We need a three-axis gantry loader with a vacuum gripper for the feed end of board-finishing lines. Today two people lift every board off the stack by hand. It should take the top board, carry it across and lay it on the conveyor, or stack finished boards the other way round. Boards run from 650 x 1,200 to 1,220 x 2,440 mm and weigh up to 60 kg. They lie with the long side across the line. Stacks come in at one end and the conveyor leaves at the other, with 1,900 mm between their centres. Stacks reach 1,500 mm including the pallet, and the last board lies on a standard 144 mm pallet. The conveyor is at 900 mm. Fresh boards stick together, so they must come off one at a time.

I want 2 m/s across, 1 m/s up and down, and five boards a minute, each laid within 3 mm. The site gives us 400 V three-phase, 6 kW at most, and air at 6 bar. There is 5.4 x 4.4 m of floor including the controls, with an aisle in front, and 6.5 m of clear height. Floors can be 10 mm out of level between the feet. The site's lifting gear takes 500 kg, so nothing heavier in one go.

There is wood dust everywhere. An emergency stop or a power cut must not let the lift come down, and an emergency stop must not drop the board. If an axis runs away, it has to be caught at the end of its travel. The line's gates and light curtains must be able to stop the machine. We'd build about 40 a year.

## Design

**What the boards and the hall ask for**

Stack and conveyor lie in one line, so the machine needs one long horizontal axis and a lift. The third axis is free for parting boards that stick.

The traverse moves about 275 kg (estimate): carriage 90, column 75, gripper 50, board 60. The lift moves the last three, 185 kg or 1,815 N. The worst cases are a full sheet at the bottom of the lift while the traverse brakes, and either axis running into its end at full speed.

**Layout**

| Choice | Taken | Alternative | Why it loses |
|---|---|---|---|
| Support | Bridge on two portals, 4,400 apart | Arm from one post | At 2.6 m reach the same tube sags 1.0 mm under 275 kg, before the post bends. On two supports it sags 0.3 mm |
| Frame | Bridge bolted on | One welded frame | About 1,160 kg in one lift |
| Bridge section | Closed tube | 270 mm I-beam | About 500 times less torsional stiffness |
| Lift | One-piece column that rises | Telescope | A second set of guides adds play, and the hall has the height |
| Third axis | Short corner peeler | Second long travel | Nothing lies off the line |
| Grip | A valve in every cell | Open cells | A 650 mm board leaves 32 ports of 8 mm open, 1,600 mm² of leak |

The legs stand 3,300 apart across the line. That leaves 2,860 between the foot plates for boards 2,440 long.

**A bridge that neither sags nor twists**

The tube is 280 x 180 x 8 on edge, I = 75 x 10⁶ mm⁴. Sag is 2,700 x 4,400³ / (48 x 210,000 x 75 x 10⁶) = 0.3 mm. The column hangs 257 in front of the tube's centre, so the moving weight puts at most 2,700 x 0.257 = 690 N m of torque on the tube. Half goes to each end and twists the tube by 0.12 mrad, or 0.3 mm at a gripper 2.5 m below. A diaphragm inside each end keeps the section square.

The legs have their 280 side along the traverse. At 2,130 N peak drive force they give about 0.25 mm as plain cantilevers.

Size 30 rails run 230 apart on welded seats. The seats are milled after welding, with a reference edge left standing, so weld distortion never reaches the rails. Each seat is two lengths, so the bridge can be milled in two settings.

**Drives**

Both axes use a 45-tooth helical pinion, 300 mm a turn, on a rack.

| Axis | Needs | Has |
|---|---|---|
| Traverse, 5:1 | 5 m/s² on 307 kg with the rotor's share: 1,535 N; 560 N rms over a 12 s cycle | 7.2 x 5 x 0.95 / 0.0477 = 717 N, taken as 710 rated and 2,130 peak; 2 m/s |
| Lift, 10:1 | 1,815 N to hold, about 3,200 N at 5 m/s² | 2,840 N rated, 3,500 peak by its current limit; 1 m/s |
| Peeler, bore 50 | Less than its cup's 470 N | Regulated to stall at 320 N, so the cup stays on |

With the gripper low and the traverse braking at 6.9 m/s², a lower lift block takes about 2.6 kN sideways. Size 25 blocks are rated above 20 kN. Push screws set each mesh, and their blocks stop a drive plate after 1.5 mm, so the teeth cannot part.

The lift's brake gives 25 N m. The load puts 1,815 x 0.0477 / 10 = 8.7 N m on it. A spring-closed clamp on a lift rail backs up the gear train.

**Catching a runaway**

From 2 m/s the loaded traverse stops in 290 mm, after 80 of lag. Slow-down cams therefore begin 400 before each buffer, and limit cams 30 before it. Beyond them, an 840 J buffer meets 690 J and puts up to 40 kN on its stop. The stop's 12 mm leg alone would see 40,000 x 25 / 2,640 = 379 MPa, above S235's yield, so two ribs are welded in. On the lift, 390 J hydraulic dampers meet up to 325 J at the drive's rated force. At the 5,400 N that its gearbox bears, it would be on the way down 135 + (1,815 + 5,400) x 0.04 = 424 J, more than they take. A larger damper has no room in the 40 mm between carriage and column, so the lift drive's own current limit is set to 3,500 N, under a password and out of the controller's reach: 135 + (1,815 + 3,500) x 0.04 = 348 J. The lift needs about 3,200 N.

**Picking one board from an uneven stack**

Two foam bars hold 96 cells of 722 mm². At 0.4 bar that is 2,770 N. A board 650 wide covers 64 cells, 1,850 N. A 60 kg board braked at 6.9 m/s² needs 414 N of shear, a friction coefficient of 0.19 on a full sheet.

Each bar hangs on two sprung rods with 30 mm of float and can rock 3° either way. One rod's eye is a slot, so the pair cannot bind. A bellows cup at one corner then lifts the top board by up to 40 mm, to let air in under it. For short boards the peeler moves to a seat on the front hanger beam's end, 25 thick, so that its cup clears the bar's screws by 13.

**Materials and processes at 40 a year**

This volume pays for no moulds or press tools. Only the column and the suction bar need extrusion dies of their own.

| Pieces | Material | Process and what it asks |
|---|---|---|
| Legs, beams, bridge | S235 tube | Sawn, drilled from jigs, leg windows milled, welded |
| Feet, brackets, gussets, pads | S235 plate | Laser-cut, welded; pads tapped before welding, threads cleaned after |
| Carriage plate | 6061-T6 precision plate | Laser-cut, then milled; both faces come flat |
| Column, gripper frame, suction bars | 6063-T6 profile | Sawn, drilled; slots take most fixings |
| Drive plates | S235 | Laser-cut, milled, blackened; no coat to settle under the screws |
| Switch brackets, chain tray, shelf | S235 sheet | Laser-cut, bent; inside radius one thickness |
| Cabinet | DC01, 2 and 3 mm | Laser-cut, bent, welded |
| Hanger rods | Stainless 303 | Turned |

Rails, racks, pinions, gearboxes, motors, energy chains, pneumatics and switchgear are bought.

**Cables and hoses**

Lines leave the cabinet through floor trunking, climb inside the front right leg, and run through the beam and bridge. They come out behind the bridge into a lying energy chain. An upright chain beside the column carries two 10 mm air hoses and one signal cable down to the gripper. The line's guards enter the cabinet through their own gland and act on the safety relay.

**Assembly and service**

1. Stand the portals in their feet, level them with jack screws, shim and tighten.
2. Bolt on the bridge, then rails, rack and stops.
3. Fit the carriage, then lower the column into its blocks, with 24 V holding the rail clamp open. Its top starts at 5.9 m, which leaves 0.6 m for hook and sling.
4. Mount the drives, set the mesh, hang the gripper, lay the cables.

A hand pump on the front right leg oils all eight blocks and both pinions. The foam has a peelable backing. Two screws move the peeler between its corner and its seat. Its rod stands in the key's way, so the rod's hose is pulled off and the rod unscrewed with its cup first. The seat lies nearer the valves, so the hoses reach, and their spare length is tied to the frame.

**Check against the brief**

| Target | Verdict |
|---|---|
| 1,900 between centres | Met: 2,140 between limit cams |
| Last board on a 144 pallet; 1,500 stack | Met: the foam works from 140 to 1,753 between switches, which takes in the conveyor at 900 and stacking the other way round |
| 60 kg; board sizes | Grip met by calculation; porous boards to be tested |
| 2 m/s and 1 m/s | Met: 2,000 rpm / 5 x 0.3 m = 120 m/min; half that through 10:1 |
| Five a minute | About 8 s by calculation; to be tested |
| Within 3 mm | To be tested; the column's swing at full depth is the largest unknown |
| One board at a time | Partly missed: the cup reaches every size, but only boards about 1,200 x 2,010 and up when they are picked centred. Smaller ones need their stack set off-centre. At its corner the cup and the far bar ask for 1,000 + 535 = 1,535 of length, so for boards under about 1,550 the peeler is moved by hand to its seat off the front bar's end. There the cup asks for no length beyond the bars' 1,070, which a 1,200 board covers with 65 on either side. The cup's far edge lies 620 from the middle, so a board 650 wide stands 620 - 325 = 295 off-centre; it still covers 52 cells, 1,500 N. How well the cup parts short boards there is to be tested, as is the corner on full sheets. Picked at the corner, boards of 1,550 to 2,010 also land up to 1,000 - 1,550 / 2 = 225 off the conveyor's middle, as nothing moves across the line; the seat avoids that. Whether the buyer can set stacks off-centre and move the peeler at each change is still to be asked |
| 6 kW, 400 V, 6 bar | Met at rated load: the motors are rated 4.5 kW together, the 24 V supply 0.24 kW. Both axes ending their acceleration at once would take 3,200 x 1 + 1,535 x 2 = 6.3 kW for a moment, so the controller lets only one accelerate at a time. With the lift at steady speed that is 1,815 x 1 + 1,535 x 2 = 4.9 kW at the racks, 5.4 with gearbox losses and the 24 V supply. Whether motor and drive losses fit into the other 0.6 has to be worked out; if not, the traverse must accelerate more gently while the lift rises |
| 5.4 x 4.4 m; 6.5 m high | Met by the machine: 4.86 x 3.92 m with the door shut; 4.96 m at full lift. As it opens, the door swings up to 0.17 m into the aisle; the site has to agree. The machine leaves 0.54 m of the length for the fence panels and gate at both ends together; whether they fit has to be checked |
| Floor 10 out of level | Met: 16 mm of adjustment |
| 500 kg a lift | Met: portal about 415 kg, bridge about 330 kg |
| Lift stays up | Met by brake torque, 25 N m against 8.7; the rail clamp is to be tested |
| Emergency stop keeps the board | Met: the vacuum stays on. In a power cut the check valves alone would have to hold it; to be tested. The ejectors' valves therefore open without current, so that the site's air keeps the suction up; if the compressor stops too, that lasts only as long as the air in its tank, which has to be checked. The valves use air until the shut-off valve is closed |
| Runaway caught | Met by energy for both axes: the traverse brings 690 J against 840, the lift at most 348 J against 390. On plain cantilever legs the buffer's 40 kN pulls a foot's anchors with 40 x 2.6 / 4 / 0.32 / 2 = 41 kN each; the site's anchors and floor have to be checked for it. Missed for the board: a full-speed buffer hit sheds it, as 2 m/s in 32 mm asks 3,750 N of a 60 kg sheet's grip. Both ends of the line need solid fence panels that stop such a board, as light curtains cannot, with an equally solid gate where the stacks come in; their height and the conveyor's opening have to be worked out |
| Guards can stop it | Met: they trip the safety relay, which has the axes braked and then cuts their power. From 2 m/s the traverse runs on 370 mm; the light curtains' distance has to be worked out from the stopping time |
| Dust | Wipers on the blocks, a door seal and filtered vents; to be tested. How hot the braking resistor gets outside the cabinet has to be worked out, and its cut-out set below where wood dust smoulders |

One tight spot remains. Seen from above, a full sheet's edge comes within 93 mm of the braking resistor on the cabinet's back, which limits the conveyor's frame on that side.

The model that follows doesn't yet have the fence panels with their gate. They hold up the release of the whole machine.

design.py (build123d, millimetres) builds the pieces and their assembly, and ends with product, the parts list, where each made piece names the folder of its shop programs. Its other words: bodies: what moves as one, the first standing still; joins: how the copies of a body hold; joints: a tree, each at 0 in the pose drawn; stops: copies that meet at the end of a range; loops: pins that close a linkage; couples: gears, screws, belts and cables; springs: their two ends; cables: drawn only; order: each copy with the way it comes from, and how far; show: about six seconds of the product at work; stands: false if it is held, hung or bolted down; mounted: what a wall, door or bench holds; carries: the load of its use; yearly: how many are made in a year; spec: the ratings, loads, sizes and flows of such a product; drives: what moves each axis; tools: tool points with their payload. Part 1 of 5:

FILE: design.py
"""Gantry panel loader: two portals, a bolted bridge, rack-driven traverse and lift, a foam vacuum gripper and its cabinet."""
import math

from build123d import *


RIGHT, BACK, UP = (1, 0, 0), (0, 1, 0), (0, 0, 1)
LEFT, FRONT, DOWN = (-1, 0, 0), (0, -1, 0), (0, 0, -1)
ON = (Align.CENTER, Align.CENTER, Align.MIN)
UNDER = (Align.CENTER, Align.CENTER, Align.MAX)
CLEAR = {4: 4.5, 5: 5.5, 6: 6.6, 8: 9, 10: 11, 12: 13.5}
PITCH = {4: 0.7, 5: 0.8, 6: 1, 8: 1.25, 10: 1.5, 12: 1.75, 16: 2}


def both(v):
    return (-v, v)


def grid(xs, ys):
    return [(x, y) for x in xs for y in ys]


def row(count, pitch):
    return [(k - (count - 1) / 2) * pitch for k in range(count)]


# ---------------------------------------------------------------- sizes: portals and feet
SPAN_X, SPAN_Y, PORTAL_TOP = 4400, 3300, 2400
TUBE_W, TUBE_D = 280, 180
TUBE_WALL, BRIDGE_WALL = 6, 8
BEAM_L = SPAN_Y + TUBE_D
LEG_Z = 25  # the leg's end, 10 above the foot plate for levelling
LEG_TOP, BEAM_Z = PORTAL_TOP - TUBE_D, PORTAL_TOP - TUBE_D / 2
WINDOW_W, WINDOW_H, WINDOW_R, WINDOW_Z = 90, 95, 7, 118
OIL_HOLE_D, OIL_HOLE_Z = 16, 400
STUD_HOLE_ZS = (LEG_Z + 15, LEG_TOP - 100)  # studs hold the tube on the mill; a gusset covers the upper hole
CABLE_HOLE_D, GROMMET_ROOM_D = 80, 92
BEAM_CABLE_HOLES = [(0, -SPAN_Y / 2, -TUBE_D / 2)]
KNEE_L, KNEE_H, KNEE_T = 370, 380, 10
FOOT_L, FOOT_W, FOOT_T = 390, 440, 15
ANCHOR_D, ANCHORS = 18, grid(both(160), both(185))
PAD_W, PAD_T, WEB_T = 300, 15, 12  # tapped pads, and the black plates screwed to them
LEG_PAD_H, UPRIGHT_TOP = 185, 212
FOOT_SCREWS = grid(both(130), (55, 95, 135, 175)) + grid(both(48), (95, 135))  # across, above the floor
ADJUST, LEVELLING = 10, 16  # travel in an adjusting slot, and in a foot's
SHIM_T, SHIM_H, PAD_LEAD_IN = 3, 160, 5  # a foot is so much wider than its leg on each side; shims of 1 to 5 are cut to suit the tube
UPRIGHT_OUT = PAD_T + SHIM_T
THICK_WASHER_T, LUG_T = {8: 4, 12: 6}, 2  # DIN 7349 over slots; an earth lug with its toothed washer
FOOT_RIB, FOOT_RIBS, RIB_TIP = 60, row(3, 90), 10
JACK_BAR_L, JACK_BAR_W, JACK_BAR_T, JACK_BAR_Z = 220, 45, 20, 222
JACKS = grid(row(3, 78), [25])  # they stand on the upright, 2 clear of the leg's pad
JACK_L = 80
PUMP_Y, PUMP_Z, PUMP_SCREWS = 15, 1070, grid(both(50), both(65))
AIR_UNIT_Y, AIR_UNIT_Z, AIR_UNIT_SCREWS = -35, 335, grid([0], both(20))
AIR_HOLE_Y = 60
AIR_OUTLET, AIR_THREAD = (5, 0, 80), (20.955, 1.814)  # ISO 228 G1/2

# ---------------------------------------------------------------- sizes: bridge
BRIDGE_L, BRIDGE_Y = 4700, 270
SEAT_L, SEAT_T = 440, 20
SEAT_TOP = PORTAL_TOP + SEAT_T
BRIDGE_BOTTOM = SEAT_TOP + SEAT_T
BRIDGE_Z = BRIDGE_BOTTOM + TUBE_W / 2
BRIDGE_FRONT, BRIDGE_REAR = BRIDGE_Y - TUBE_D / 2, BRIDGE_Y + TUBE_D / 2
BRIDGE_PAD_H, BRACKET_H, BRACKET_TOE = 135, 145, 110
BRACKET_SCREWS = grid(both(125), (50, 85, 120)) + grid(both(45), (50, 120))  # across, above the seat
TOE_SCREWS = grid((-125, -45, 45, 125), [75])
SEAT_SCREWS = [(x, s * (TUBE_D / 2 + PAD_T + y)) for x, y in TOE_SCREWS for s in both(1)]
BRACKET_RIB_L, BRACKET_RIB_H, BRACKET_RIBS = 90, 115, both(85)
# Profile rails of sizes 30 and 25: width, height, waist, hole pitch, hole, counterbore and its depth
RAIL = {30: (28, 26, 20.5, 80, 9, 14, 12), 25: (23, 22, 16.6, 60, 7, 11, 9)}
# Their blocks: height over the seat, gap, width, length, steel length, hole spacing, thread and its depth
BLOCK = {30: (45, 6, 60, 97.4, 70, 40, 8, 10), 25: (40, 5.5, 48, 84, 58, 35, 6, 8)}
BLOCK_HOLES = {size: grid(both(b[5] / 2), both(b[5] / 2)) for size, b in BLOCK.items()}
TRACK_L, TRACK_X, RAIL_ZS = 2960, 95, [BRIDGE_Z + z for z in both(115)]
TRACK_HOLES = row(37, RAIL[30][3])
RAIL_SEAT_W, RAIL_SEAT_T, RACK_SEAT_W, RACK_SEAT_T = 35, 12, 30, 16
LEDGE_W, LEDGE_H = 7, 4  # all three seats are milled after welding, and a reference edge is left standing on each
CAP_T = 3.5
MODULE, TOOTH_PITCH, PINION_TEETH, PRESSURE_ANGLE, BACKLASH = 2, 20 / 3, 45, 20, 0.2  # helical, 300 a turn
HELIX = math.acos(math.pi * MODULE / TOOTH_PITCH)
FLANK = math.atan(math.tan(math.radians(PRESSURE_ANGLE)) / math.cos(HELIX))
PINION_R = PINION_TEETH * TOOTH_PITCH / math.tau
RACK_W, RACK_HOLE_Y, RACK_SINK, RACK_HOLE_PITCH = 24, 8, 6, 165
RACK_TO_PINION = RACK_W - RACK_HOLE_Y - MODULE + PINION_R  # from the rack's screws to the pinion's axis
RACK_Z, RACK_HOLES = BRIDGE_Z - RACK_TO_PINION, row(18, RACK_HOLE_PITCH)
# Each seat is two lengths: the long-bed mill takes 2,440, so the bridge is moved on once and clocked from the first cut
TRACK_SEATS = {  # width, thickness, from the screws to the reference edge, the screws' number, pitch and thread
    "Rail seat": (RAIL_SEAT_W, RAIL_SEAT_T, RAIL[30][0] / 2, 19, RAIL[30][3], 8),
    "Short rail seat": (RAIL_SEAT_W, RAIL_SEAT_T, RAIL[30][0] / 2, 18, RAIL[30][3], 8),
    "Rack seat": (RACK_SEAT_W, RACK_SEAT_T, RACK_HOLE_Y, len(RACK_HOLES) // 2, RACK_HOLE_PITCH, 6),
}
TRAVERSE, LIFT = (-900, 1300), (-1160, 500)  # up to the dampers; the foam comes down to 125, under the last board on a 144 pallet (EN 13698-1)
CARRIAGE_LEFT, CARRIAGE_RIGHT = -400, 190
# The loaded traverse brings 690 J at full speed and peak force; a buffer takes 840 J in 32, and puts at most 40 kN on its ribbed stop
BUFFER_D, BUFFER_H, BUFFER_OUT, BUFFER_THREAD = 80, 69, 37, 16
STOP_LEG, STOP_T, STOP_L, STOP_Z = 90, 12, 110, 2605
STOP_SCREWS, STOP_RIB, STOP_RIBS = grid((32, 70), both(17)), 72, both(41)
STRIKER_L, STRIKER_W, STRIKER_T, STRIKER_HOLES = 80, 50, 40, both(20)  # behind the carriage's edges, they cover the buffers' faces
STRIKER_XS = (CARRIAGE_LEFT + STRIKER_W / 2, CARRIAGE_RIGHT - STRIKER_W / 2)
STOP_XS = (CARRIAGE_LEFT + TRAVERSE[0] - BUFFER_H, CARRIAGE_RIGHT + TRAVERSE[1] + BUFFER_H)
THIN_T, THICK_T, HEAVY_T = 3, 4, 6  # bent brackets; the inside radius is one thickness
SWITCH_BRACKET_L, SWITCH_BRACKET_H, SWITCH_BRACKET_XS = 285, 57, (-1145, 1283)
SWITCH_BRACKET_SCREWS = grid(both(100), [40])
SWITCH_XS, SWITCH_DROP, SWITCH_D, SWITCH_HOLE_D, SWITCH_L = (-1183, 1262), 38, 18, 18.5, 65
# Cams on top of the bridge: their lane, and how far before a buffer they begin; from 2 m/s the loaded axis stops in 290, after 80 of lag
CAMS = {"Slow-down cam": (270, 400), "Limit cam": (325, 30)}
CAM_W, CAM_T, CAM_OVERRUN, CAM_SWITCH_OUT = 25, 16, 70, 6  # they cover their switches beyond a crushed buffer
TRAY_L, TRAY_W, TRAY_T, TRAY_X = 1650, 120, 2, -835
TRAY_SCREWS = grid(row(6, 310), [50])
BRIDGE_OUTLET_X, BRIDGE_CABLES_Z = 80, 2490
DIAPHRAGM_X, DIAPHRAGM_T, DIAPHRAGM_GAP, DIAPHRAGM_WINDOW = 2060, 10, 1, (100, 60)

# ---------------------------------------------------------------- sizes: carriage, drives and column
CARRIAGE_T, CARRIAGE_BOTTOM, CARRIAGE_TOP = 20, 2420, 3055  # precision plate, sold with both faces milled
CARRIAGE_REAR = BRIDGE_FRONT - RAIL_SEAT_T - BLOCK[30][0]
CARRIAGE_FRONT = CARRIAGE_REAR - CARRIAGE_T
TOWER_LEFT, TOWER_RIGHT, SHOULDER_LEFT, SHOULDER_RIGHT = -300, 80, 2795, 2745
COLUMN_W, COLUMN_D, COLUMN_L, COLUMN_X, COLUMN_Z = 200, 100, 2800, -190, 1655
COLUMN_REAR = CARRIAGE_FRONT - BLOCK[25][0]
COLUMN_Y, COLUMN_LEFT = COLUMN_REAR - COLUMN_D / 2, COLUMN_X - COLUMN_W / 2
COLUMN_SLOTS, SIDE_SLOTS = row(4, 50), row(2, 50)
COLUMN_CORES, CORE_THREAD = grid(COLUMN_SLOTS, SIDE_SLOTS), 26
SLOT_W, SLOT_LIP, SLOT_ROOM, SLOT_DEPTH = 10, 4, 20, 13  # profile slot 10
LIFT_RAIL_XS = [COLUMN_X + x for x in COLUMN_SLOTS[::2]]
LIFT_STOP_X, LIFT_RACK_X = [COLUMN_X + x for x in COLUMN_SLOTS[1::2]]
LIFT_RAIL_L, LIFT_RAIL_Z, LIFT_RAIL_HOLES = 2460, 3080, row(41, RAIL[25][3])
LIFT_RACK_L, LIFT_RACK_Z, LIFT_RACK_HOLES = 1900, 3220, row(12, RACK_HOLE_PITCH)  # its ends leave the two lift switches before the dampers are met
RIB_W, RIB_H = 4, 3  # reference ribs on the column's rear, for the inner edge of each rail and the rack's back
COLUMN_RIBS = [x - s * (RAIL[25][0] + RIB_W) / 2 for x, s in zip(COLUMN_SLOTS[::2], both(1))] + [COLUMN_SLOTS[3] - RACK_HOLE_Y - RIB_W / 2]
STRIP_W, STRIP_T, SLOT_NUT_T = 14, 6, 5
TRAVERSE_BLOCKS, LIFT_BLOCKS = grid((-340, 120), RAIL_ZS), grid(LIFT_RAIL_XS, (2480, 3000))
TRAVERSE_BLOCK_SCREWS = [(x + u, z + v) for x, z in TRAVERSE_BLOCKS for u, v in BLOCK_HOLES[30]]
FALL_LOCK_AT, FALL_LOCK_HOLE_D, FALL_LOCK_PLUG = (LIFT_RAIL_XS[1], 2860), 22, 32
LIFT_BLOCK_SCREWS = [(x + u, z + v) for x, z in LIFT_BLOCKS + [FALL_LOCK_AT] for u, v in BLOCK_HOLES[25]]
SINK = {6: (11, 7), 8: (14, 9)}  # counterbores for ISO 4762 heads
TRAVERSE_AXIS, LIFT_AXIS, PINION_HOLE_D = (80, BRIDGE_Z), (LIFT_RACK_X + RACK_TO_PINION, 2865), 112
DRIVE_PLATE_L, DRIVE_PLATE_W, DRIVE_PLATE_T = 220, 190, 15
DRIVE_PLATE_SLOTS = grid(both(97), both(60))
TRAVERSE_DRIVE_SCREWS = [(TRAVERSE_AXIS[0] + u, TRAVERSE_AXIS[1] + v) for u, v in DRIVE_PLATE_SLOTS]
LIFT_DRIVE_SCREWS = [(LIFT_AXIS[0] + v, LIFT_AXIS[1] + u) for u, v in DRIVE_PLATE_SLOTS]
# Push screws set each mesh; their blocks stop a drive plate after 1.5, of the 4 that the teeth engage
ADJUSTER_L, ADJUSTER_W, ADJUSTER_HOLES, ADJUSTER_GAP, PUSH_SCREW_L = 70, 20, both(24), 1.5, 35
ADJUSTER_OUT, ADJUSTER_X = DRIVE_PLATE_W / 2 + ADJUSTER_GAP + ADJUSTER_W / 2, 50
TRAVERSE_ADJUSTERS, LIFT_ADJUSTER = [(ADJUSTER_X, TRAVERSE_AXIS[1] + z) for z in both(ADJUSTER_OUT)], (LIFT_AXIS[0] + ADJUSTER_OUT, LIFT_AXIS[1])
PILOT_D, GEARBOX_PCD, SHAFT_D = 90, 108, 32  # output face of a size 120 planetary gearbox
GEARBOX_SCREWS = grid(both(GEARBOX_PCD / math.sqrt(8)), both(GEARBOX_PCD / math.sqrt(8)))
GEARBOX_D, GEARBOX_L, ADAPTER_L = 140, 90, 50
GEARS_FRONT, GEARS_REAR, RING_GEAR_D = -30, -65, 104  # the adapter's spigot fills the housing behind the gears
HUB_Z, TEETH_Z, PINION_W, END_WASHER_T = 24, 48, 25, 4  # along the shaft from the gearbox's face
KEY_W, KEY_H, KEY_L, KEY_SEAT, KEY_Z = 10, 8, 40, 11, 48  # DIN 6885 A
# Servo motors: flange, length, pilot, shaft, bolt circle, screw
MOTOR = {"Traverse": (176, 215, 114.3, 35, 200, 12), "Lift": (130, 250, 110, 24, 145, 8)}
MOTOR_SCREWS = {axis: grid(both(m[4] / math.sqrt(8)), both(m[4] / math.sqrt(8))) for axis, m in MOTOR.items()}
CLAMP_SCREW_AT = (23, -6, 22 - GEARBOX_L - ADAPTER_L)  # across the slit of the hub that grips the motor's shaft
MOTOR_FLANGE_T, PLUG_H, PLUGS = 13, 65, (70, 22)  # plugs: from the motor's rear
MOTOR_SHAFT_L = {"Traverse": 65, "Lift": 55}  # as servo motors of these frames are sold
# Going down at full speed, the loaded lift brings 135 J, and weight and peak force add 213 J over a damper's stroke; it takes 390 J
DAMPER_D, DAMPER_PITCH, DAMPER_IN, DAMPER_BODY, DAMPER_STROKE, DAMPER_CAP, DAMPER_OUT = 24, 1.5, 28, 95, 40, 12, 19
DAMPER_HOLDER_L, DAMPER_HOLDER_T, DAMPER_HOLDER_HOLES, DAMPER_THREAD = 180, 35, row(4, 22), 32
LIFT_STOP_L, LIFT_STOP_W, LIFT_STOP_T, LIFT_STOP_Z = 140, 40, 30, 2740
LIFT_STOP_HOLES, LIFT_STOP_PINS = (*both(11), *both(57)), both(34)
LIFT_STOP_ZS = [LIFT_STOP_Z - v - math.copysign((DAMPER_HOLDER_L + LIFT_STOP_L) / 2 + DAMPER_BODY + DAMPER_STROKE + DAMPER_CAP, v) for v in LIFT]
DOWEL_OVER, DOWEL_UNDER = 0.015, 0.02  # a dowel is m6, and its seat is cut by an undersize dowel reamer
DOWEL_D, DOWEL_L, DOWEL_IN, DOWEL_HOLE_D = 12, 60, 36, 12.2  # through the column's slot floor and core: two in each stop, one at the rack's top end
DOWELS = [(LIFT_STOP_X, z + v) for z in LIFT_STOP_ZS for v in LIFT_STOP_PINS] + [(LIFT_RACK_X, LIFT_RACK_Z + (LIFT_RACK_L + DOWEL_D) / 2)]
FLAG_L, FLAG_H, FLAG_XS, FLAG_SCREWS = 95, 36, (-352, 92), both(25)
LIFT_SWITCH_X, LIFT_SWITCH_Z, LIFT_SWITCH_OUT, LIFT_SWITCH_SCREWS = -60, 3025, 28, (60, 100)
TOP_SWITCH_AT, TOP_SWITCH_OUT = (LIFT_RACK_X + 4, 2738), 12  # it looks at the rack from 4 away
DISTRIBUTOR_AT, DISTRIBUTOR_PORTS, DISTRIBUTOR_SCREWS, DISTRIBUTOR_T = (-380, 2600), row(4, 16), both(38), 14
REAR_DISTRIBUTOR_AT, REAR_DISTRIBUTOR_PORTS, REAR_DISTRIBUTOR_SCREWS = (-75, 3040), row(7, 16), both(62)  # its first port is the inlet
BRUSH_R, BRUSH_OUT = 72, TEETH_Z + PINION_W / 2 - DRIVE_PLATE_T - CARRIAGE_T  # a brush oils each pinion
BRUSHES = [(TRAVERSE_AXIS[0] - BRUSH_R, TRAVERSE_AXIS[1]), (LIFT_AXIS[0], LIFT_AXIS[1] + BRUSH_R)]
AIR_TEE_X, AIR_TEE_H, AIR_TEE_PORTS = -345, 47, both(9)
SHELF_L, SHELF_W, SHELF_Z, SHELF_SCREWS = 240, 155, 2752, (-30, -55)
BOX_L, BOX_W, BOX_H, BOX_X, BOX_SCREWS, BOX_GLANDS = 140, 80, 75, -485, grid(both(50), [48]), row(4, 22)
BOX_GLAND_ZS = (45, 22)  # the lower row has only the first two glands
DUCT_W, DUCT_D, DUCT_WALL, DUCT_L, DUCT_Z, DUCT_SCREWS = 50, 80, 2, 680, 1740, (80, 600)

# ---------------------------------------------------------------- sizes: energy chains
LINK_PITCH, LINK_H, LINK_W, CHEEK_T, LINK_PIN_D = 62.5, 54, 80, 4, 16
LINK_SWING = (-2, 32)
LINK_INNER = LINK_W - 4 * CHEEK_T - 0.6
CHAIN_FOOT, CHAIN_FOOT_T, CHAIN_HOLE = 30, 7, 45  # an end's mounting face from the pins' line, and its holes from its pin
SPACER_T = 8
TIE_TAB_W, TIE_TAB_T, TIE_OUT = 53, 3, 28  # the tab on each end that the cables are tied to; the tie from the holes
LIFT_TURNS = [0] * 10 + [180 / 7] * 7 + [0] * 16
TRAVERSE_TURNS = [0] * 13 + [30] * 6 + [0] * 11
LIFT_CHAIN_WIDTH, TRAVERSE_CHAIN_HEIGHT = [LINK_PITCH / math.tan(math.radians(max(t) / 2)) for t in (LIFT_TURNS, TRAVERSE_TURNS)]
LIFT_CHAIN_AT = (COLUMN_LEFT - SPACER_T - CHAIN_FOOT - LIFT_CHAIN_WIDTH, COLUMN_Y, 2880)
ARM_X, ARM_Z, ARM_W, ARM_SCREWS = -345, 2746, 90, grid(both(25), [32])
TRAVERSE_CHAIN_AT = (ARM_X - CHAIN_HOLE + 2 * LINK_PITCH, 425, ARM_Z - CHAIN_FOOT - TRAVERSE_CHAIN_HEIGHT)
TRAY_Z = TRAVERSE_CHAIN_AT[2] - CHAIN_FOOT - TRAY_T
TRAY_CHAIN_HOLES = [(TRAVERSE_CHAIN_AT[0] - LINK_PITCH + CHAIN_HOLE - TRAY_X, TRAVERSE_CHAIN_AT[1] + y - BRIDGE_REAR) for y in SIDE_SLOTS]
POST_X, POST_SCREWS = LIFT_CHAIN_AT[0] - CHAIN_FOOT, grid([32], SIDE_SLOTS)
POST_HOLE_Z = LIFT_CHAIN_AT[2] + LINK_PITCH - CHAIN_HOLE - SHELF_Z
# A flat bar on the carriage's right shoulder carries the traverse motor's cables over the bridge
CABLE_ARM_L, CABLE_ARM_W, CABLE_ARM_T, CABLE_ARM_X, CABLE_ARM_SCREWS = 270, 50, 6, 115, grid(both(15), [0])
CABLE_ARM_TOP, CABLE_ARM_TIES = SHOULDER_RIGHT + CABLE_ARM_T, grid([0], (112, 237))
CABLE_ARM_LANES = [CABLE_ARM_X + x for x in (-4, 5.5)]  # motor, encoder
RISE_XS = (-280, 50)  # between these the cables rise from the lying chain to the arm
STRAP_W, STRAP_T, STRAP_HEAD = 4.8, 1.4, (8, 6, 8)  # the narrow cable ties
MOTOR_CABLE_DS, SWITCH_CABLE_D, GEARBOX_TIE_Y = (11, 7), 7, 220  # a tie round the lift's gearbox holds the lift switch's lead

# ---------------------------------------------------------------- sizes: gripper, about the column's axis
ADAPTER_PLATE_L, ADAPTER_PLATE_W, ADAPTER_PLATE_T = 400, 240, 15
PROFILE_W, PROFILE_H, PROFILE_CORES = 40, 80, both(20)
FRAME_TOP = COLUMN_Z - ADAPTER_PLATE_T
FRAME_Z = FRAME_TOP - PROFILE_H / 2
SPINE_L, SPINE_XS, CROSS_L = 1860, both(180), 1000
END_Y, HANGER_BEAM_Y = (SPINE_L + PROFILE_W) / 2, 430
ADAPTER_SCREWS = grid(SPINE_XS, row(3, 90))
HANGER_XS, HANGER_OUT, FLOAT = both(280), 40, 30
ROCK = math.degrees(math.asin(FLOAT / (2 * HANGER_XS[1])))
HOLDER_L, HOLDER_W, HOLDER_H, HOLDER_SCREWS = 60, 80, 50, grid(both(17), [-HANGER_OUT])
HOLDER_Z = FRAME_TOP - 2 * PROFILE_H - HOLDER_H
HOLDER_FLANGE_D = 76  # flush with the lower bush
BUSH_BORE, BUSH_D, BUSH_L, BUSH_FLANGE_D, BUSH_FLANGE_T = 16, 22, 16, 28, 3  # ISO 2795 flanged bush
SUCTION_Z, FOAM_T = 1285, 20
BAR_L, BAR_W, BAR_H, BAR_WALL, BAR_SLOTS = 980, 130, 48, 4, both(35)
BAR_ROOF = 8  # between the slots, for the fittings' threads
BAR_Y, BAR_TOP = HANGER_BEAM_Y + HANGER_OUT, SUCTION_Z + FOAM_T + BAR_H
BAR_CORES, BAR_CAP_T = grid(both(57), both(16)), 10
CAP_RECESS, CAP_RECESS_DEPTH = (96, 26, 6), 1.5
GASKET_T, GASKET_SQUEEZED = 2, 1.6
PORT_D, PORTS, FOAM_SLOT = 8, grid(row(24, 40), both(30)), (44, 18)  # each port takes a valve that shuts while its cell is uncovered
EJECTOR_X, BLOW_OFF_X, VACUUM_SWITCH_X, EXHAUST_D = 440, -200, -440, 16
ELBOW_HOLE_D, ELBOW_STUD = 12.2, 16  # over the ejector; the hole leaves a land for the elbow's O-ring
HANGER_FOOT_L, HANGER_FOOT_W, HANGER_FOOT_T, FOOT_WINDOW = 60, 110, 16, (24, 20.4)
# A bar rocks on a pin in each foot, and one rod's eye is a slot, so that each rod floats by itself
PIVOT_D, PIVOT_L, PIVOT_H, EYE_D, EYE_END, EYE_SLOT = 8, 60, 8.5, 8.1, 7.5, 2
SPRING_SEAT_D, SPRING_SEAT_T, ROCK_GAP = 28, 2.5, 1.5
ROD_Z, SPRING_Z = BAR_TOP + PIVOT_H, BAR_TOP + HANGER_FOOT_T + ROCK_GAP + SPRING_SEAT_T
SPRING_L, SPRING_FREE, SPRING_D, SPRING_WIRE, SPRING_COILS = HOLDER_Z - BUSH_FLANGE_T - SPRING_Z, 68, 27, 2.2, 6
CUSHION_H, ROD_WASHER_T, ROD_THREAD = 40, 3, 20  # the cushions land bars and board softly after a hard stop
ROD_D, COLLAR_D, COLLAR_L = BUSH_BORE - 0.06, 20, SPRING_Z + SPRING_L - FLOAT - ROD_Z
ROD_L = HOLDER_Z + HOLDER_H + BUSH_FLANGE_T + CUSHION_H - ROD_Z
RELIEF_W = 3
PEELER_W, PEELER_D, PEELER_LEGS, PEELER_TOP, PEELER_TOE = 90, 70, (170, 95), 1655, 25
PEELER_AT = (-CROSS_L / 2 - PEELER_W / 2, -END_Y)
PEELER_SEAT_T, PEELER_SEAT_SCREWS = 25, [y - PROFILE_H / 2 for y in PROFILE_CORES]  # the peeler's place for short boards, clear of the front bar's end
PEEL, CYLINDER_W, CYLINDER_L, PISTON_OUT = 40, 65.5, 85, 8  # ISO 21287 cylinder, bore 50
CYLINDER_SCREWS = grid(both(23.25), both(23.25))
CUP_D, CUP_H = 100, 60  # it holds 470 N, and its bellows give 40, more than float and foam together
PEELER_ROD_D, PEELER_STUD, PEELER_PORT = 20, 13, 26
PISTON_ROD_D, PISTON_HOLE_D, PORT_FLAT_Y, PORT_FLAT_L = 16, 22, 8, 16
PEELER_ROD_L = PEELER_TOP - PISTON_OUT - CUP_H - PEEL - SUCTION_Z
VALVE_Y, VALVE_SCREWS, PRESSURE_SWITCH_AT = 290, both(66), (185, -45)
SOCKET_L, VALVE_AIR, VALVE_PLUG = 12, [(-16, -55, 35), (16, -55, 35)], (16, -55, 60)
SENSOR_ARM_L, SENSOR_ARM_W, SENSOR_ARM_T, SENSOR_ARM_Y, SENSOR_SCREWS = 310, 25, 15, 160, (-235, -260)
SENSOR_PLUG = (0, SENSOR_SCREWS[0] + 10, 10)

# ---------------------------------------------------------------- sizes: cabinet, about the middle of its shell
CABINET_AT = (1000, -1695)
CABINET_W, CABINET_D, CABINET_TOP, SKIN_T, RETURN_W = 700, 590, 1770, 2, 25
BACK_SEAM, BACK_FLANGE = 22, 45  # the sides end short of the rear, and lap the back's flanges
PLINTH_W, PLINTH_D, PLINTH_H, PLINTH_FLANGE, PLINTH_WINDOW = 680, 580, 125, 45, (280, 74)
PLINTH_SCREWS = grid(both(290), both(PLINTH_D / 2 - 30))
PLINTH_SOLE, PLINTH_ANCHORS = 80, grid(both(250), [-62])  # for M12 floor anchors, clear of the top flange
TRUNKING_L, TRUNKING_W, TRUNKING_H, TRUNKING_SCREWS = 560, 100, 60, grid(both(66), [35])  # over the floor, from plinth to leg
SHELL_Z = PLINTH_H + THIN_T
SHELL_H = CABINET_TOP - THIN_T - SHELL_Z
DOOR_D, DOOR_GAP, DOOR_SWING = 20, 2, 120
SEAL_W, SEAL_T, SEAL_INSET = 12, 9.5, 6  # it lies on a frame of square tube that stiffens the door, and is squeezed 1.5
DOOR_FRAME_W, DOOR_FRAME_H, DOOR_FRAME_WALL = CABINET_W - 2 * SEAL_INSET, CABINET_TOP - PLINTH_H - 2 * SEAL_INSET, 1.5
TONGUE_L, TONGUE_W, TONGUE_T, TONGUE_REACH, TONGUE_RAMP = 47, 19, 4, 37, (7.5, 3)
DOOR_Y = -CABINET_D / 2 - DOOR_GAP - DOOR_D
VENT_W, VENT_CUT, VENTS = 148, 125, [(155, 1405), (155, 434), (-155, 434)]
EYES, TOWER_AT = grid(both(300), both(250)), (262, 145)
FLOOR_HOLE_AT, MAINS_AT, GUARDS_AT, MAINS_ENTRY_X = (0, 45), (-270, 150), (-75, 150), -110
ISOLATOR_AT, ISOLATOR_W, ISOLATOR_D = (60, 1560), 58, 50  # on the right side
RESISTOR_AT, RESISTOR_W, RESISTOR_H, RESISTOR_SCREWS = (110, 450), 100, 220, grid([0], both(125))  # outside, on the back
RESISTOR_GLAND_AT = (RESISTOR_AT[0], 230)
PANEL_Z, BEZEL, PANEL, SCREEN, PANEL_CUT = 1450, (338, 247), (283, 190), (221, 128), (260, 170)
BUTTON_Z, BUTTON_XS, BUTTON_HOLE = 1287, row(3, 60), 22.3  # IEC 60947-5-1 holes
LOCK_AT, LOCK_DROP = (-305, 1010), 140
HINGE_D, HINGE_L, HINGE_ZS = 12, 60, (350, 950, 1550)
HINGE_AT = (CABINET_W / 2 + HINGE_D / 2 + 1, -CABINET_D / 2 - DOOR_GAP / 2)
BACKPLATE_W, BACKPLATE_H, BACKPLATE_T, BACKPLATE_Z, BOSS_W, BOSS_L = 620, 1400, 5, 980, 45, 15
BACKPLATE_SCREWS = grid(both(285), (320, 1640))
BACKPLATE_Y = CABINET_D / 2 - SKIN_T - BOSS_L - BACKPLATE_T
GEAR_RAIL_L, GEAR_RAIL_ZS, WIRE_DUCT_ZS, GEAR_RAIL_SCREWS = 480, (1520, 1260), (1390, 1130), both(225)
# Switchgear: places across, height of its row, width, height, depth
RAIL_GEAR = {
    "Main breaker": ((-170,), GEAR_RAIL_ZS[0], 72, 90, 90), "Contactor": ((-80, -25), GEAR_RAIL_ZS[0], 45, 86, 96),
    "Safety relay": ((50,), GEAR_RAIL_ZS[0], 45, 100, 115), "Supply breaker": ((92,), GEAR_RAIL_ZS[0], 36, 90, 90),
    "Power supply": ((145,), GEAR_RAIL_ZS[0], 64, 126, 114), "Branch fuses": ((200,), GEAR_RAIL_ZS[0], 36, 90, 110),
    "Controller": ((-120,), GEAR_RAIL_ZS[1], 150, 100, 90), "Terminal row": ((90,), GEAR_RAIL_ZS[1], 200, 60, 90),
}
PLATE_GEAR = {
    "Line filter": ((-205,), 930, 60, 220, 100), "Traverse drive": ((-80,), 930, 90, 220, 190),
    "Lift drive": ((70,), 930, 110, 220, 200),
}
PLATE_GEAR_SCREWS = [(xs[0], z + v) for xs, z, _, h, _ in PLATE_GEAR.values() for v in both(h / 2 + 10)]
EARTH_SCREW, SHELL_EARTH, DOOR_EARTH = (270, 1190), (250, 220), (150, 560)
BACKPLATE_TAPS = grid(GEAR_RAIL_SCREWS, GEAR_RAIL_ZS + WIRE_DUCT_ZS) + PLATE_GEAR_SCREWS + [EARTH_SCREW]

# ---------------------------------------------------------------- holes that follow from the places above
PUMP_TAPS = [(-TUBE_W / 2, PUMP_Y + y, PUMP_Z + z) for y, z in PUMP_SCREWS]
AIR_UNIT_TAPS = [(TUBE_W / 2, AIR_UNIT_Y + y, AIR_UNIT_Z + z) for y, z in AIR_UNIT_SCREWS]
LEG_EARTH, BRIDGE_EARTH = (TUBE_W / 2, 34, WINDOW_Z + 30), (BRIDGE_OUTLET_X + 110, TUBE_D / 2, 0)
SWITCH_TAPS = [(x + u, v - TUBE_D / 2, -TUBE_W / 2) for x in SWITCH_BRACKET_XS for u, v in SWITCH_BRACKET_SCREWS]
SWITCH_LEAD_D, SWITCH_LEAD_HOLES = 16, [(x, 10, -TUBE_W / 2) for x in SWITCH_XS]
TRAY_TAPS = [(TRAY_X + x, TUBE_D / 2, TRAY_Z + z - BRIDGE_Z) for x, z in TRAY_SCREWS]
ADJUSTER_TAPS = [(x + u, z) for x, z in TRAVERSE_ADJUSTERS for u in ADJUSTER_HOLES] + [(LIFT_ADJUSTER[0], LIFT_ADJUSTER[1] + u) for u in ADJUSTER_HOLES]
CARRIAGE_M10 = [(x, STOP_Z + z) for x, z in grid(STRIKER_XS, STRIKER_HOLES)]
CARRIAGE_M8 = (TRAVERSE_DRIVE_SCREWS + LIFT_DRIVE_SCREWS + [(LIFT_STOP_X, LIFT_STOP_Z + z) for z in DAMPER_HOLDER_HOLES] + ADJUSTER_TAPS + BRUSHES
               + [(ARM_X + x, ARM_Z + z) for x, z in ARM_SCREWS] + [(LIFT_SWITCH_X + x, LIFT_SWITCH_Z) for x in LIFT_SWITCH_SCREWS])
DISTRIBUTOR_TAPS = ([(DISTRIBUTOR_AT[0], DISTRIBUTOR_AT[1] + z) for z in DISTRIBUTOR_SCREWS]
                    + [(REAR_DISTRIBUTOR_AT[0] + x, REAR_DISTRIBUTOR_AT[1]) for x in REAR_DISTRIBUTOR_SCREWS])
CARRIAGE_EARTH = (-235, 2900)
CARRIAGE_M6 = DISTRIBUTOR_TAPS + [CARRIAGE_EARTH]
FLAG_TAPS = [(x + u, CARRIAGE_BOTTOM - BRIDGE_Z, CARRIAGE_T / 2) for x in FLAG_XS for u in FLAG_SCREWS]
SHELF_TAPS = [(CARRIAGE_LEFT, SHELF_Z + z - BRIDGE_Z, CARRIAGE_T / 2) for z in SHELF_SCREWS]
CABLE_ARM_TAPS = [(CABLE_ARM_X + x, SHOULDER_RIGHT - BRIDGE_Z, CARRIAGE_T / 2) for x, _ in CABLE_ARM_SCREWS]
AIR_TEE_TAP = (AIR_TEE_X, SHOULDER_LEFT - BRIDGE_Z, CARRIAGE_T / 2)
DOWEL_HOLES = [(x - COLUMN_X, COLUMN_D / 2, z - COLUMN_Z) for x, z in DOWELS]
EDGE_THREAD = 15


# ================================================================ features that many pieces share
def drill(points, way, d, depth):
    """Holes from the given points inward."""
    with Locations(*[Plane(p, z_dir=way) for p in points]):
        Cylinder(d / 2, depth, align=ON, mode=Mode.SUBTRACT)


def tap_blind(points, way, d, depth):
    """Threads, with the core hole three pitches deeper."""
    drill(points, way, d, depth)
    drill(points, way, d - PITCH[d], depth + 3 * PITCH[d])


def step(d, z0, z1, mode=Mode.ADD):
    """One diameter of a round piece."""
    with Locations((0, 0, min(z0, z1))):
        Cylinder(d / 2, abs(z1 - z0), align=ON, mode=mode)


def tube_section(plane, w, h, wall, r):
    with BuildSketch(plane) as section:
        RectangleRounded(w, h, r)
        RectangleRounded(w - 2 * wall, h - 2 * wall, r - wall, mode=Mode.SUBTRACT)
    return section.sketch


def bent_section(plane, corners, t):
    """Sheet bent to the left at right angles along its outside corners, with an inside radius of one thickness."""
    outer = [Vector(c) for c in corners]
    inward = [Vector(0, 0, t).cross((b - a).normalized()) for a, b in zip(outer, outer[1:])]
    inner = [p + a + b for p, a, b in zip(outer, [Vector()] + inward, inward + [Vector()])]
    with BuildSketch(plane) as section:
        Polygon(*outer, *inner[::-1], align=None)
        for points, radius in ((inner, t), (outer, 2 * t)):
            fillet([v for v in section.vertices() if any((Vector(v) - p).length < 0.01 for p in points[1:-1])], radius)
    return section.sketch


def t_slot(wall=0):
    """A profile's slot below y = 0, or the metal round it."""
    if wall:
        half = [(SLOT_ROOM / 2 + wall, 0), (SLOT_ROOM / 2 + wall, -7.5 - 0.4 * wall), (4.5 + 0.4 * wall, -SLOT_DEPTH - wall)]
    else:
        half = [(SLOT_W / 2 + 1, 0), (SLOT_W / 2, -1), (SLOT_W / 2, -SLOT_LIP), (SLOT_ROOM / 2, -SLOT_LIP), (SLOT_ROOM / 2, -7.5), (4.5, -SLOT_DEPTH)]
    return [(-x, y) for x, y in half] + half[::-1]


def slotted_section(w, h, xs, ys, thread, boss_d, wall):
    """An extruded profile with a slot on each face beside each core hole."""
    slots = [Location((x, s * h / 2, 0), 90 - 90 * s) for x in xs for s in both(1)] + [Location((s * w / 2, y, 0), -90 * s) for y in ys for s in both(1)]
    with BuildSketch() as section:
        RectangleRounded(w, h, 3)
        RectangleRounded(w - 2 * wall, h - 2 * wall, 1, mode=Mode.SUBTRACT)
        with Locations(*slots):
            Polygon(*t_slot(wall), align=None)
        with Locations(*grid(xs, ys)):
            Circle(boss_d / 2)
        if len(xs) > 1:
            with Locations(*grid(xs, [0])):
                Rectangle(wall, max(ys) - min(ys))
        with Locations(*slots):
            Polygon(*t_slot(), align=None, mode=Mode.SUBTRACT)
        with Locations(*grid(xs, ys)):
            Circle((thread - PITCH[thread]) / 2, mode=Mode.SUBTRACT)
    return section.sketch


def column_section():
    with BuildSketch() as section:
        add(slotted_section(COLUMN_W, COLUMN_D, COLUMN_SLOTS, SIDE_SLOTS, 12, 20, 3.5))
        with Locations(*grid(COLUMN_RIBS, [(COLUMN_D + RIB_H) / 2])):
            Rectangle(RIB_W, RIB_H)
    return section.sketch


def frame_section():
    return slotted_section(PROFILE_W, PROFILE_H, [0], PROFILE_CORES, 8, 14, 2.5)


def bar_section():
    with BuildSketch() as section:
        RectangleRounded(BAR_W, BAR_H, 3)
        RectangleRounded(BAR_W - 2 * BAR_WALL, BAR_H - 2 * BAR_WALL, 4.5, mode=Mode.SUBTRACT)
        with Locations(*BAR_CORES):
            Circle(5.5)
        with Locations((0, (BAR_H - BAR_ROOF) / 2)):
            Rectangle(2 * BAR_SLOTS[1], BAR_ROOF)
        with Locations(*grid(BAR_SLOTS, [BAR_H / 2])):
            Polygon(*t_slot(2.5), align=None)
            Polygon(*t_slot(), align=None, mode=Mode.SUBTRACT)
        with Locations(*BAR_CORES):
            Circle((5 - PITCH[5]) / 2, mode=Mode.SUBTRACT)
        with Locations(*grid(both(BAR_W / 2), [0])):  # a shallow groove along each side
            Rectangle(2.4, 8, mode=Mode.SUBTRACT)
    return section.sketch


def rib_outline(length, height):
    return [(RIB_TIP, 0), (length, 0), (length, RIB_TIP), (RIB_TIP, height), (0, height), (0, RIB_TIP)]


# ================================================================ made pieces: portals and feet
def make_foot_plate():
    with BuildPart() as plate:
        with BuildSketch():
            RectangleRounded(FOOT_L, FOOT_W, 5)
        extrude(amount=FOOT_T)
        with Locations(*ANCHORS):
            Hole(ANCHOR_D / 2)
    return plate.part


def make_foot_upright():
    with BuildPart() as upright:
        with BuildSketch():
            with Locations((0, (FOOT_T + UPRIGHT_TOP) / 2)):
                Rectangle(PAD_W, UPRIGHT_TOP - FOOT_T)
            with Locations(*FOOT_SCREWS):
                SlotCenterToCenter(LEVELLING, CLEAR[12], rotation=90, mode=Mode.SUBTRACT)
        extrude(amount=WEB_T)
    return upright.part


def make_foot_rib():
    with BuildPart() as rib:
        with BuildSketch():
            Polygon(*rib_outline(FOOT_RIB, FOOT_RIB), align=None)
        extrude(amount=WEB_T)
    return rib.part


def make_foot_shim():
    with BuildPart() as shim:
        with BuildSketch():
            with Locations((0, LEG_Z + LEG_PAD_H / 2)):
                RectangleRounded(PAD_W, SHIM_H, 3)
        extrude(amount=SHIM_T)
        drill(FOOT_SCREWS, UP, CLEAR[12], SHIM_T)
    return shim.part


def make_leg():
    with BuildPart() as leg:
        extrude(tube_section(Plane.XY.offset(LEG_Z), TUBE_W, TUBE_D, TUBE_WALL, 2 * TUBE_WALL), amount=LEG_TOP - LEG_Z)
        with BuildSketch(Plane.YZ.offset(-TUBE_W / 2)):
            with Locations((0, WINDOW_Z)):
                RectangleRounded(WINDOW_W, WINDOW_H, WINDOW_R)
        extrude(amount=TUBE_WALL, mode=Mode.SUBTRACT)
        drill([(-TUBE_W / 2, 0, OIL_HOLE_Z)], RIGHT, OIL_HOLE_D, TUBE_WALL)
        drill([(-TUBE_W / 2, 0, z) for z in STUD_HOLE_ZS], RIGHT, CLEAR[6], TUBE_W)
    return leg.part


def make_service_leg():
    with BuildPart() as leg:
        add(make_leg())
        drill(PUMP_TAPS, RIGHT, 6, TUBE_WALL)
        drill(AIR_UNIT_TAPS + [LEG_EARTH], LEFT, 6, TUBE_WALL)
        drill([(TUBE_W / 2, AIR_HOLE_Y, AIR_UNIT_Z)], LEFT, OIL_HOLE_D, TUBE_WALL)
    return leg.part


def make_leg_pad():
    with BuildPart() as pad:
        with Locations((0, LEG_Z + LEG_PAD_H / 2)):
            Box(PAD_W, LEG_PAD_H, PAD_T, align=ON)
        chamfer(pad.edges().group_by(Axis.Z)[-1].sort_by(Axis.Y)[0], PAD_LEAD_IN)
        with Locations(*FOOT_SCREWS):
            Hole(12 / 2)
    return pad.part


def make_jack_bar():
    with BuildPart() as bar:
        with Locations((0, JACK_BAR_W / 2)):
            Box(JACK_BAR_L, JACK_BAR_W, JACK_BAR_T, align=ON)
        with Locations(*JACKS):
            Hole(16 / 2)
    return bar.part


def make_portal_beam():
    with BuildPart() as beam:
        extrude(tube_section(Plane.XZ, TUBE_W, TUBE_D, TUBE_WALL, 2 * TUBE_WALL), amount=BEAM_L / 2, both=True)
        drill(BEAM_CABLE_HOLES, UP, CABLE_HOLE_D, TUBE_WALL)
        drill([(0, BRIDGE_Y, TUBE_D / 2)], DOWN, CABLE_HOLE_D, TUBE_WALL)
    return beam.part


def make_knee_gusset():
    with BuildPart() as gusset:
        with BuildSketch():
            Polygon((0, 0), (0, -KNEE_H), (TUBE_D, -KNEE_H), (KNEE_L, -TUBE_D), (KNEE_L, 0), align=None)
        extrude(amount=KNEE_T)
        fillet(gusset.edges().filter_by(Axis.Z), 3)
    return gusset.part


def make_seat_pad():
    with BuildPart() as pad:
        Box(PAD_W, SEAT_L, SEAT_T, align=ON)
        Hole(GROMMET_ROOM_D / 2)
        with Locations(*SEAT_SCREWS):
            Hole(12 / 2)
    return pad.part


# ================================================================ made pieces: bridge
def make_bridge():
    with BuildPart() as bridge:
        extrude(tube_section(Plane.YZ, TUBE_D, TUBE_W, BRIDGE_WALL, 2 * BRIDGE_WALL), amount=BRIDGE_L / 2, both=True)
        drill([(SPAN_X / 2, 0, -TUBE_W / 2)], UP, CABLE_HOLE_D, BRIDGE_WALL)
        drill([(BRIDGE_OUTLET_X, TUBE_D / 2, 0)], FRONT, CABLE_HOLE_D, BRIDGE_WALL)
        drill(SWITCH_LEAD_HOLES, UP, SWITCH_LEAD_D, BRIDGE_WALL)
        drill(SWITCH_TAPS, UP, 6, BRIDGE_WALL)
        drill(TRAY_TAPS + [BRIDGE_EARTH], FRONT, 6, BRIDGE_WALL)
    return bridge.part


def make_bridge_diaphragm():
    with BuildPart() as diaphragm:
        with BuildSketch() as outline:
            with Locations((-DIAPHRAGM_GAP / 2, -DIAPHRAGM_GAP / 2)):
                Rectangle(TUBE_D - 2 * BRIDGE_WALL - DIAPHRAGM_GAP, TUBE_W - 2 * BRIDGE_WALL - DIAPHRAGM_GAP)
            chamfer(outline.vertices(), BRIDGE_WALL + 2)
            with Locations((0, BRIDGE_CABLES_Z - BRIDGE_Z)):
                RectangleRounded(*DIAPHRAGM_WINDOW, 15, mode=Mode.SUBTRACT)
        extrude(amount=DIAPHRAGM_T)
    return diaphragm.part


def make_bridge_sole():
    with BuildPart() as sole:
        Box(TUBE_W, TUBE_D - 20, SEAT_T, align=ON)
        Hole(GROMMET_ROOM_D / 2)
    return sole.part


def make_bridge_pad():
    with BuildPart() as pad:
        with Locations((0, SEAT_T + BRIDGE_PAD_H / 2)):
            Box(PAD_W, BRIDGE_PAD_H, PAD_T, align=ON)
        with Locations(*BRACKET_SCREWS):
            Hole(12 / 2)
    return pad.part


def make_bracket_toe():
    with BuildPart() as toe:
        with BuildSketch():
            with Locations((0, BRACKET_TOE / 2)):
                Rectangle(PAD_W, BRACKET_TOE)
            with Locations(*TOE_SCREWS):
                SlotCenterToCenter(ADJUST, CLEAR[12], rotation=90, mode=Mode.SUBTRACT)
        extrude(amount=WEB_T)
    return toe.part


def make_bracket_upright():
    with BuildPart() as upright:
        with Locations((0, (WEB_T + BRACKET_H) / 2)):
            Box(PAD_W, BRACKET_H - WEB_T, WEB_T, align=ON)
        with Locations(*BRACKET_SCREWS):
            Hole(CLEAR[12] / 2)
    return upright.part


def make_bracket_rib():
    with BuildPart() as rib:
        with BuildSketch():
            Polygon(*rib_outline(BRACKET_RIB_L, BRACKET_RIB_H), align=None)
        extrude(amount=WEB_T)
    return rib.part


def tapped_flat(length, width, thickness, holes, thread):
    with BuildPart() as flat:
        Box(length, width, thickness, align=ON)
        drill(grid(holes, [0]), UP, thread, thickness)
    return flat.part


def track_seat(width, thickness, edge, count, pitch, thread):
    """The screws lie on y = 0, the reference edge so far below them."""
    with BuildPart() as seat:
        with BuildSketch(Plane.YZ):
            with Locations((-edge - LEDGE_W, 0)):
                Rectangle(width, thickness, align=Align.MIN)
                Rectangle(LEDGE_W, thickness + LEDGE_H, align=Align.MIN)
        extrude(amount=count * pitch / 2, both=True)
        drill(grid(row(count, pitch), [0]), UP, thread, thickness)
    return seat.part


def make_rail_seat():
    return track_seat(*TRACK_SEATS["Rail seat"])


def make_short_rail_seat():
    return track_seat(*TRACK_SEATS["Short rail seat"])


def make_rack_seat():
    return track_seat(*TRACK_SEATS["Rack seat"])


def switch_cam(name):
    with BuildPart() as cam:
        Box(CAMS[name][1] + CAM_OVERRUN, CAM_W, CAM_T, align=ON)
    return cam.part


def make_slow_down_cam():
    return switch_cam("Slow-down cam")


def make_limit_cam():
    return switch_cam("Limit cam")


def make_stop_pad():  # it gives the end stop's screws their thread
    with BuildPart() as pad:
        with Locations((STOP_LEG / 2, 0)):
            Box(STOP_LEG, STOP_L, PAD_T, align=ON)
        with Locations(*STOP_SCREWS):
            Hole(12 / 2)
    return pad.part


def make_end_stop():
    with BuildPart() as stop:
        with BuildSketch():
            Polygon((0, 0), (STOP_LEG, 0), (STOP_LEG, STOP_T), (STOP_T, STOP_T), (STOP_T, STOP_LEG), (0, STOP_LEG), align=None)
        extrude(amount=STOP_L / 2, both=True)
        drill([(x, 0, z) for x, z in STOP_SCREWS], BACK, CLEAR[12], STOP_T)
        drill([(0, BUFFER_OUT, 0)], RIGHT, BUFFER_THREAD, STOP_T)
    return stop.part


def make_stop_rib():
    with BuildPart() as rib:
        with BuildSketch():
            Polygon(*rib_outline(STOP_RIB, STOP_RIB), align=None)
        extrude(amount=WEB_T)
    return rib.part


def make_switch_bracket():
    with BuildPart() as bracket:
        extrude(bent_section(Plane.YZ, [(55, 0), (0, 0), (0, -SWITCH_BRACKET_H)], THIN_T), amount=SWITCH_BRACKET_L / 2, both=True)
        with BuildSketch(Plane.XZ):
            with Locations((0, -SWITCH_DROP)):
                RectangleRounded(SWITCH_BRACKET_L - 24, SWITCH_HOLE_D, 3)
        extrude(amount=-THIN_T, mode=Mode.SUBTRACT)
        drill(SWITCH_BRACKET_SCREWS, DOWN, CLEAR[6], THIN_T)
    return bracket.part


def make_chain_tray():
    with BuildPart() as tray:
        extrude(bent_section(Plane.YZ, [(0, 65), (0, 0), (TRAY_W, 0), (TRAY_W, 35)], TRAY_T), amount=TRAY_L / 2, both=True)
        drill([(x, 0, z) for x, z in TRAY_SCREWS], BACK, CLEAR[6], TRAY_T)
        drill(TRAY_CHAIN_HOLES, UP, CLEAR[8], TRAY_T)
    return tray.part


# ================================================================ made pieces: carriage and column
def on_plate(points):
    """Places on the carriage, from x and height to the plate's own coordinates."""
    return [(x, z - BRIDGE_Z) for x, z in points]

def make_carriage_plate():
    with BuildPart() as plate:
        with BuildSketch() as outline:
            Polygon(*on_plate([(CARRIAGE_LEFT, CARRIAGE_BOTTOM), (CARRIAGE_RIGHT, CARRIAGE_BOTTOM), (CARRIAGE_RIGHT, SHOULDER_RIGHT), (TOWER_RIGHT, SHOULDER_RIGHT),
                               (TOWER_RIGHT, CARRIAGE_TOP), (TOWER_LEFT, CARRIAGE_TOP), (TOWER_LEFT, SHOULDER_LEFT), (CARRIAGE_LEFT, SHOULDER_LEFT)]), align=None)
            fillet(outline.vertices(), 6)
        extrude(amount=CARRIAGE_T)
        for points, d in (([TRAVERSE_AXIS, LIFT_AXIS], PINION_HOLE_D), ([FALL_LOCK_AT], FALL_LOCK_HOLE_D), ([TOP_SWITCH_AT], SWITCH_HOLE_D),
                          (TRAVERSE_BLOCK_SCREWS, CLEAR[8]), (LIFT_BLOCK_SCREWS, CLEAR[6]), (CARRIAGE_M10, 10), (CARRIAGE_M8, 8), (CARRIAGE_M6, 6)):
            drill(on_plate(points), UP, d, CARRIAGE_T)
        drill([(x, y, CARRIAGE_T) for x, y in on_plate(TRAVERSE_BLOCK_SCREWS)], DOWN, *SINK[8])
        drill(on_plate(LIFT_BLOCK_SCREWS), UP, *SINK[6])
        tap_blind(FLAG_TAPS, BACK, 6, EDGE_THREAD)
        tap_blind(SHELF_TAPS, RIGHT, 6, EDGE_THREAD)
        tap_blind(CABLE_ARM_TAPS, FRONT, 6, EDGE_THREAD)
        tap_blind([AIR_TEE_TAP], FRONT, 8, EDGE_THREAD)
    return plate.part


def make_drive_plate():
    with BuildPart() as plate:
        with BuildSketch():
            RectangleRounded(DRIVE_PLATE_L, DRIVE_PLATE_W, 6)
            Circle(PILOT_D / 2, mode=Mode.SUBTRACT)  # H7 for the gearbox's pilot
            with Locations(*DRIVE_PLATE_SLOTS):  # the slots set the backlash
                SlotCenterToCenter(ADJUST, CLEAR[8], rotation=90, mode=Mode.SUBTRACT)
        extrude(amount=DRIVE_PLATE_T)
        with Locations(*[(x, y, DRIVE_PLATE_T) for x, y in GEARBOX_SCREWS]):
            CounterBoreHole(CLEAR[8] / 2, SINK[8][0] / 2, SINK[8][1])
    return plate.part


def make_mesh_adjuster():
    with BuildPart() as block:
        Box(ADJUSTER_L, ADJUSTER_W, ADJUSTER_W, align=ON)
        drill(grid(ADJUSTER_HOLES, [0]), UP, CLEAR[8], ADJUSTER_W)
        drill([(0, ADJUSTER_W / 2, ADJUSTER_W / 2)], FRONT, 8, ADJUSTER_W)
    return block.part


def make_striker():
    with BuildPart() as striker:
        Box(STRIKER_L, STRIKER_W, STRIKER_T, align=ON)
        drill(grid(STRIKER_HOLES, [0]), UP, CLEAR[10], STRIKER_T)
    return striker.part


def make_switch_flag():
    with BuildPart() as flag:
        extrude(bent_section(Plane.YZ, [(21, -FLAG_H), (21, 0), (-CARRIAGE_T / 2, 0)], THIN_T), amount=FLAG_L / 2, both=True)
        chamfer(flag.edges().filter_by(Axis.Y).group_by(Axis.Z)[0], 14)
        drill(grid(FLAG_SCREWS, [0]), DOWN, CLEAR[6], THIN_T)
    return flag.part


def make_lift_switch_bracket():
    with BuildPart() as bracket:
        extrude(bent_section(Plane.XZ, [(0, 48), (0, 0), (135, 0)], THIN_T), amount=28, both=True)
        drill(grid(LIFT_SWITCH_SCREWS, [0]), UP, CLEAR[8], THIN_T)
        drill([(0, 0, LIFT_SWITCH_OUT)], RIGHT, SWITCH_HOLE_D, THIN_T)
    return bracket.part


def make_shelf():
    with BuildPart() as shelf:
        extrude(bent_section(Plane.XZ, [(0, -68), (0, 0), (-SHELF_L, 0)], HEAVY_T), amount=SHELF_W, dir=FRONT)
        with BuildSketch(Plane.YZ):  # the flange tapers to the front
            Polygon((-SHELF_W, -34), (-SHELF_W, -68), (-30, -68), align=None)
        extrude(amount=-HEAVY_T, mode=Mode.SUBTRACT)
        drill([(0, -CARRIAGE_T / 2, z) for z in SHELF_SCREWS], LEFT, CLEAR[6], HEAVY_T)
        drill([(POST_X + x - CARRIAGE_LEFT, COLUMN_Y + y - CARRIAGE_REAR) for x, y in POST_SCREWS], DOWN, CLEAR[8], HEAVY_T)
        drill([(BOX_X + x - CARRIAGE_LEFT, COLUMN_Y + y - CARRIAGE_REAR) for x, y in BOX_SCREWS], DOWN, CLEAR[8], HEAVY_T)
    return shelf.part


def make_chain_post():
    with BuildPart() as post:
        extrude(bent_section(Plane.XZ, [(-THICK_T, POST_HOLE_Z + 16), (-THICK_T, 0), (50, 0)], THICK_T), amount=LINK_W / 2, both=True)
        drill(POST_SCREWS, UP, CLEAR[8], THICK_T)
        drill([(0, y, POST_HOLE_Z) for y in SIDE_SLOTS], LEFT, CLEAR[8], THICK_T)
    return post.part


def make_chain_arm():
    reach = TRAVERSE_CHAIN_AT[1] - CARRIAGE_REAR
    with BuildPart() as arm:
        extrude(bent_section(Plane.YZ, [(0, 48), (0, 0), (reach + LINK_W / 2, 0)], HEAVY_T), amount=ARM_W / 2, both=True)
        drill([(x, 0, z) for x, z in ARM_SCREWS], BACK, CLEAR[8], HEAVY_T)
        drill([(0, reach + y) for y in SIDE_SLOTS], UP, CLEAR[8], HEAVY_T)
        drill([(0, y - CARRIAGE_REAR) for y, _ in CAMS.values()], UP, SWITCH_HOLE_D, HEAVY_T)
    return arm.part


def make_cable_arm():  # its screws lie on y = 0
    with BuildPart() as arm:
        with Locations((0, (CABLE_ARM_L - CARRIAGE_T) / 2)):
            Box(CABLE_ARM_W, CABLE_ARM_L, CABLE_ARM_T, align=ON)
        drill(CABLE_ARM_SCREWS, UP, CLEAR[6], CABLE_ARM_T)
    return arm.part


def make_chain_spacer():
    with BuildPart() as spacer:
        with BuildSketch():
            RectangleRounded(30, LINK_W, 3)
        extrude(amount=SPACER_T)
        drill(grid([0], SIDE_SLOTS), UP, CLEAR[8], SPACER_T)
    return spacer.part


def make_column():
    with BuildPart() as column:
        extrude(column_section(), amount=COLUMN_L, dir=UP)
        drill(COLUMN_CORES, UP, 12, CORE_THREAD)
        drill(DOWEL_HOLES, FRONT, DOWEL_D - DOWEL_UNDER, DOWEL_IN + 2)
        with Locations(*[Plane(p, z_dir=FRONT).offset(DOWEL_IN + 2) for p in DOWEL_HOLES]):  # the drill's point
            Cone(DOWEL_D / 2 - 0.1, 0, 0.3 * DOWEL_D, align=ON, mode=Mode.SUBTRACT)
    return column.part


def make_rail_strip():
    return tapped_flat(LIFT_RAIL_L, STRIP_W, STRIP_T, LIFT_RAIL_HOLES, 6)


def make_rack_strip():
    return tapped_flat(LIFT_RACK_L, STRIP_W, STRIP_T, LIFT_RACK_HOLES, 6)


def make_lift_stop():
    with BuildPart() as stop:
        Box(LIFT_STOP_L, LIFT_STOP_W, LIFT_STOP_T, align=ON)
        drill(grid(LIFT_STOP_HOLES, [0]), UP, CLEAR[8], LIFT_STOP_T)
        drill(grid(LIFT_STOP_PINS, [0]), UP, DOWEL_HOLE_D, LIFT_STOP_T)
    return stop.part
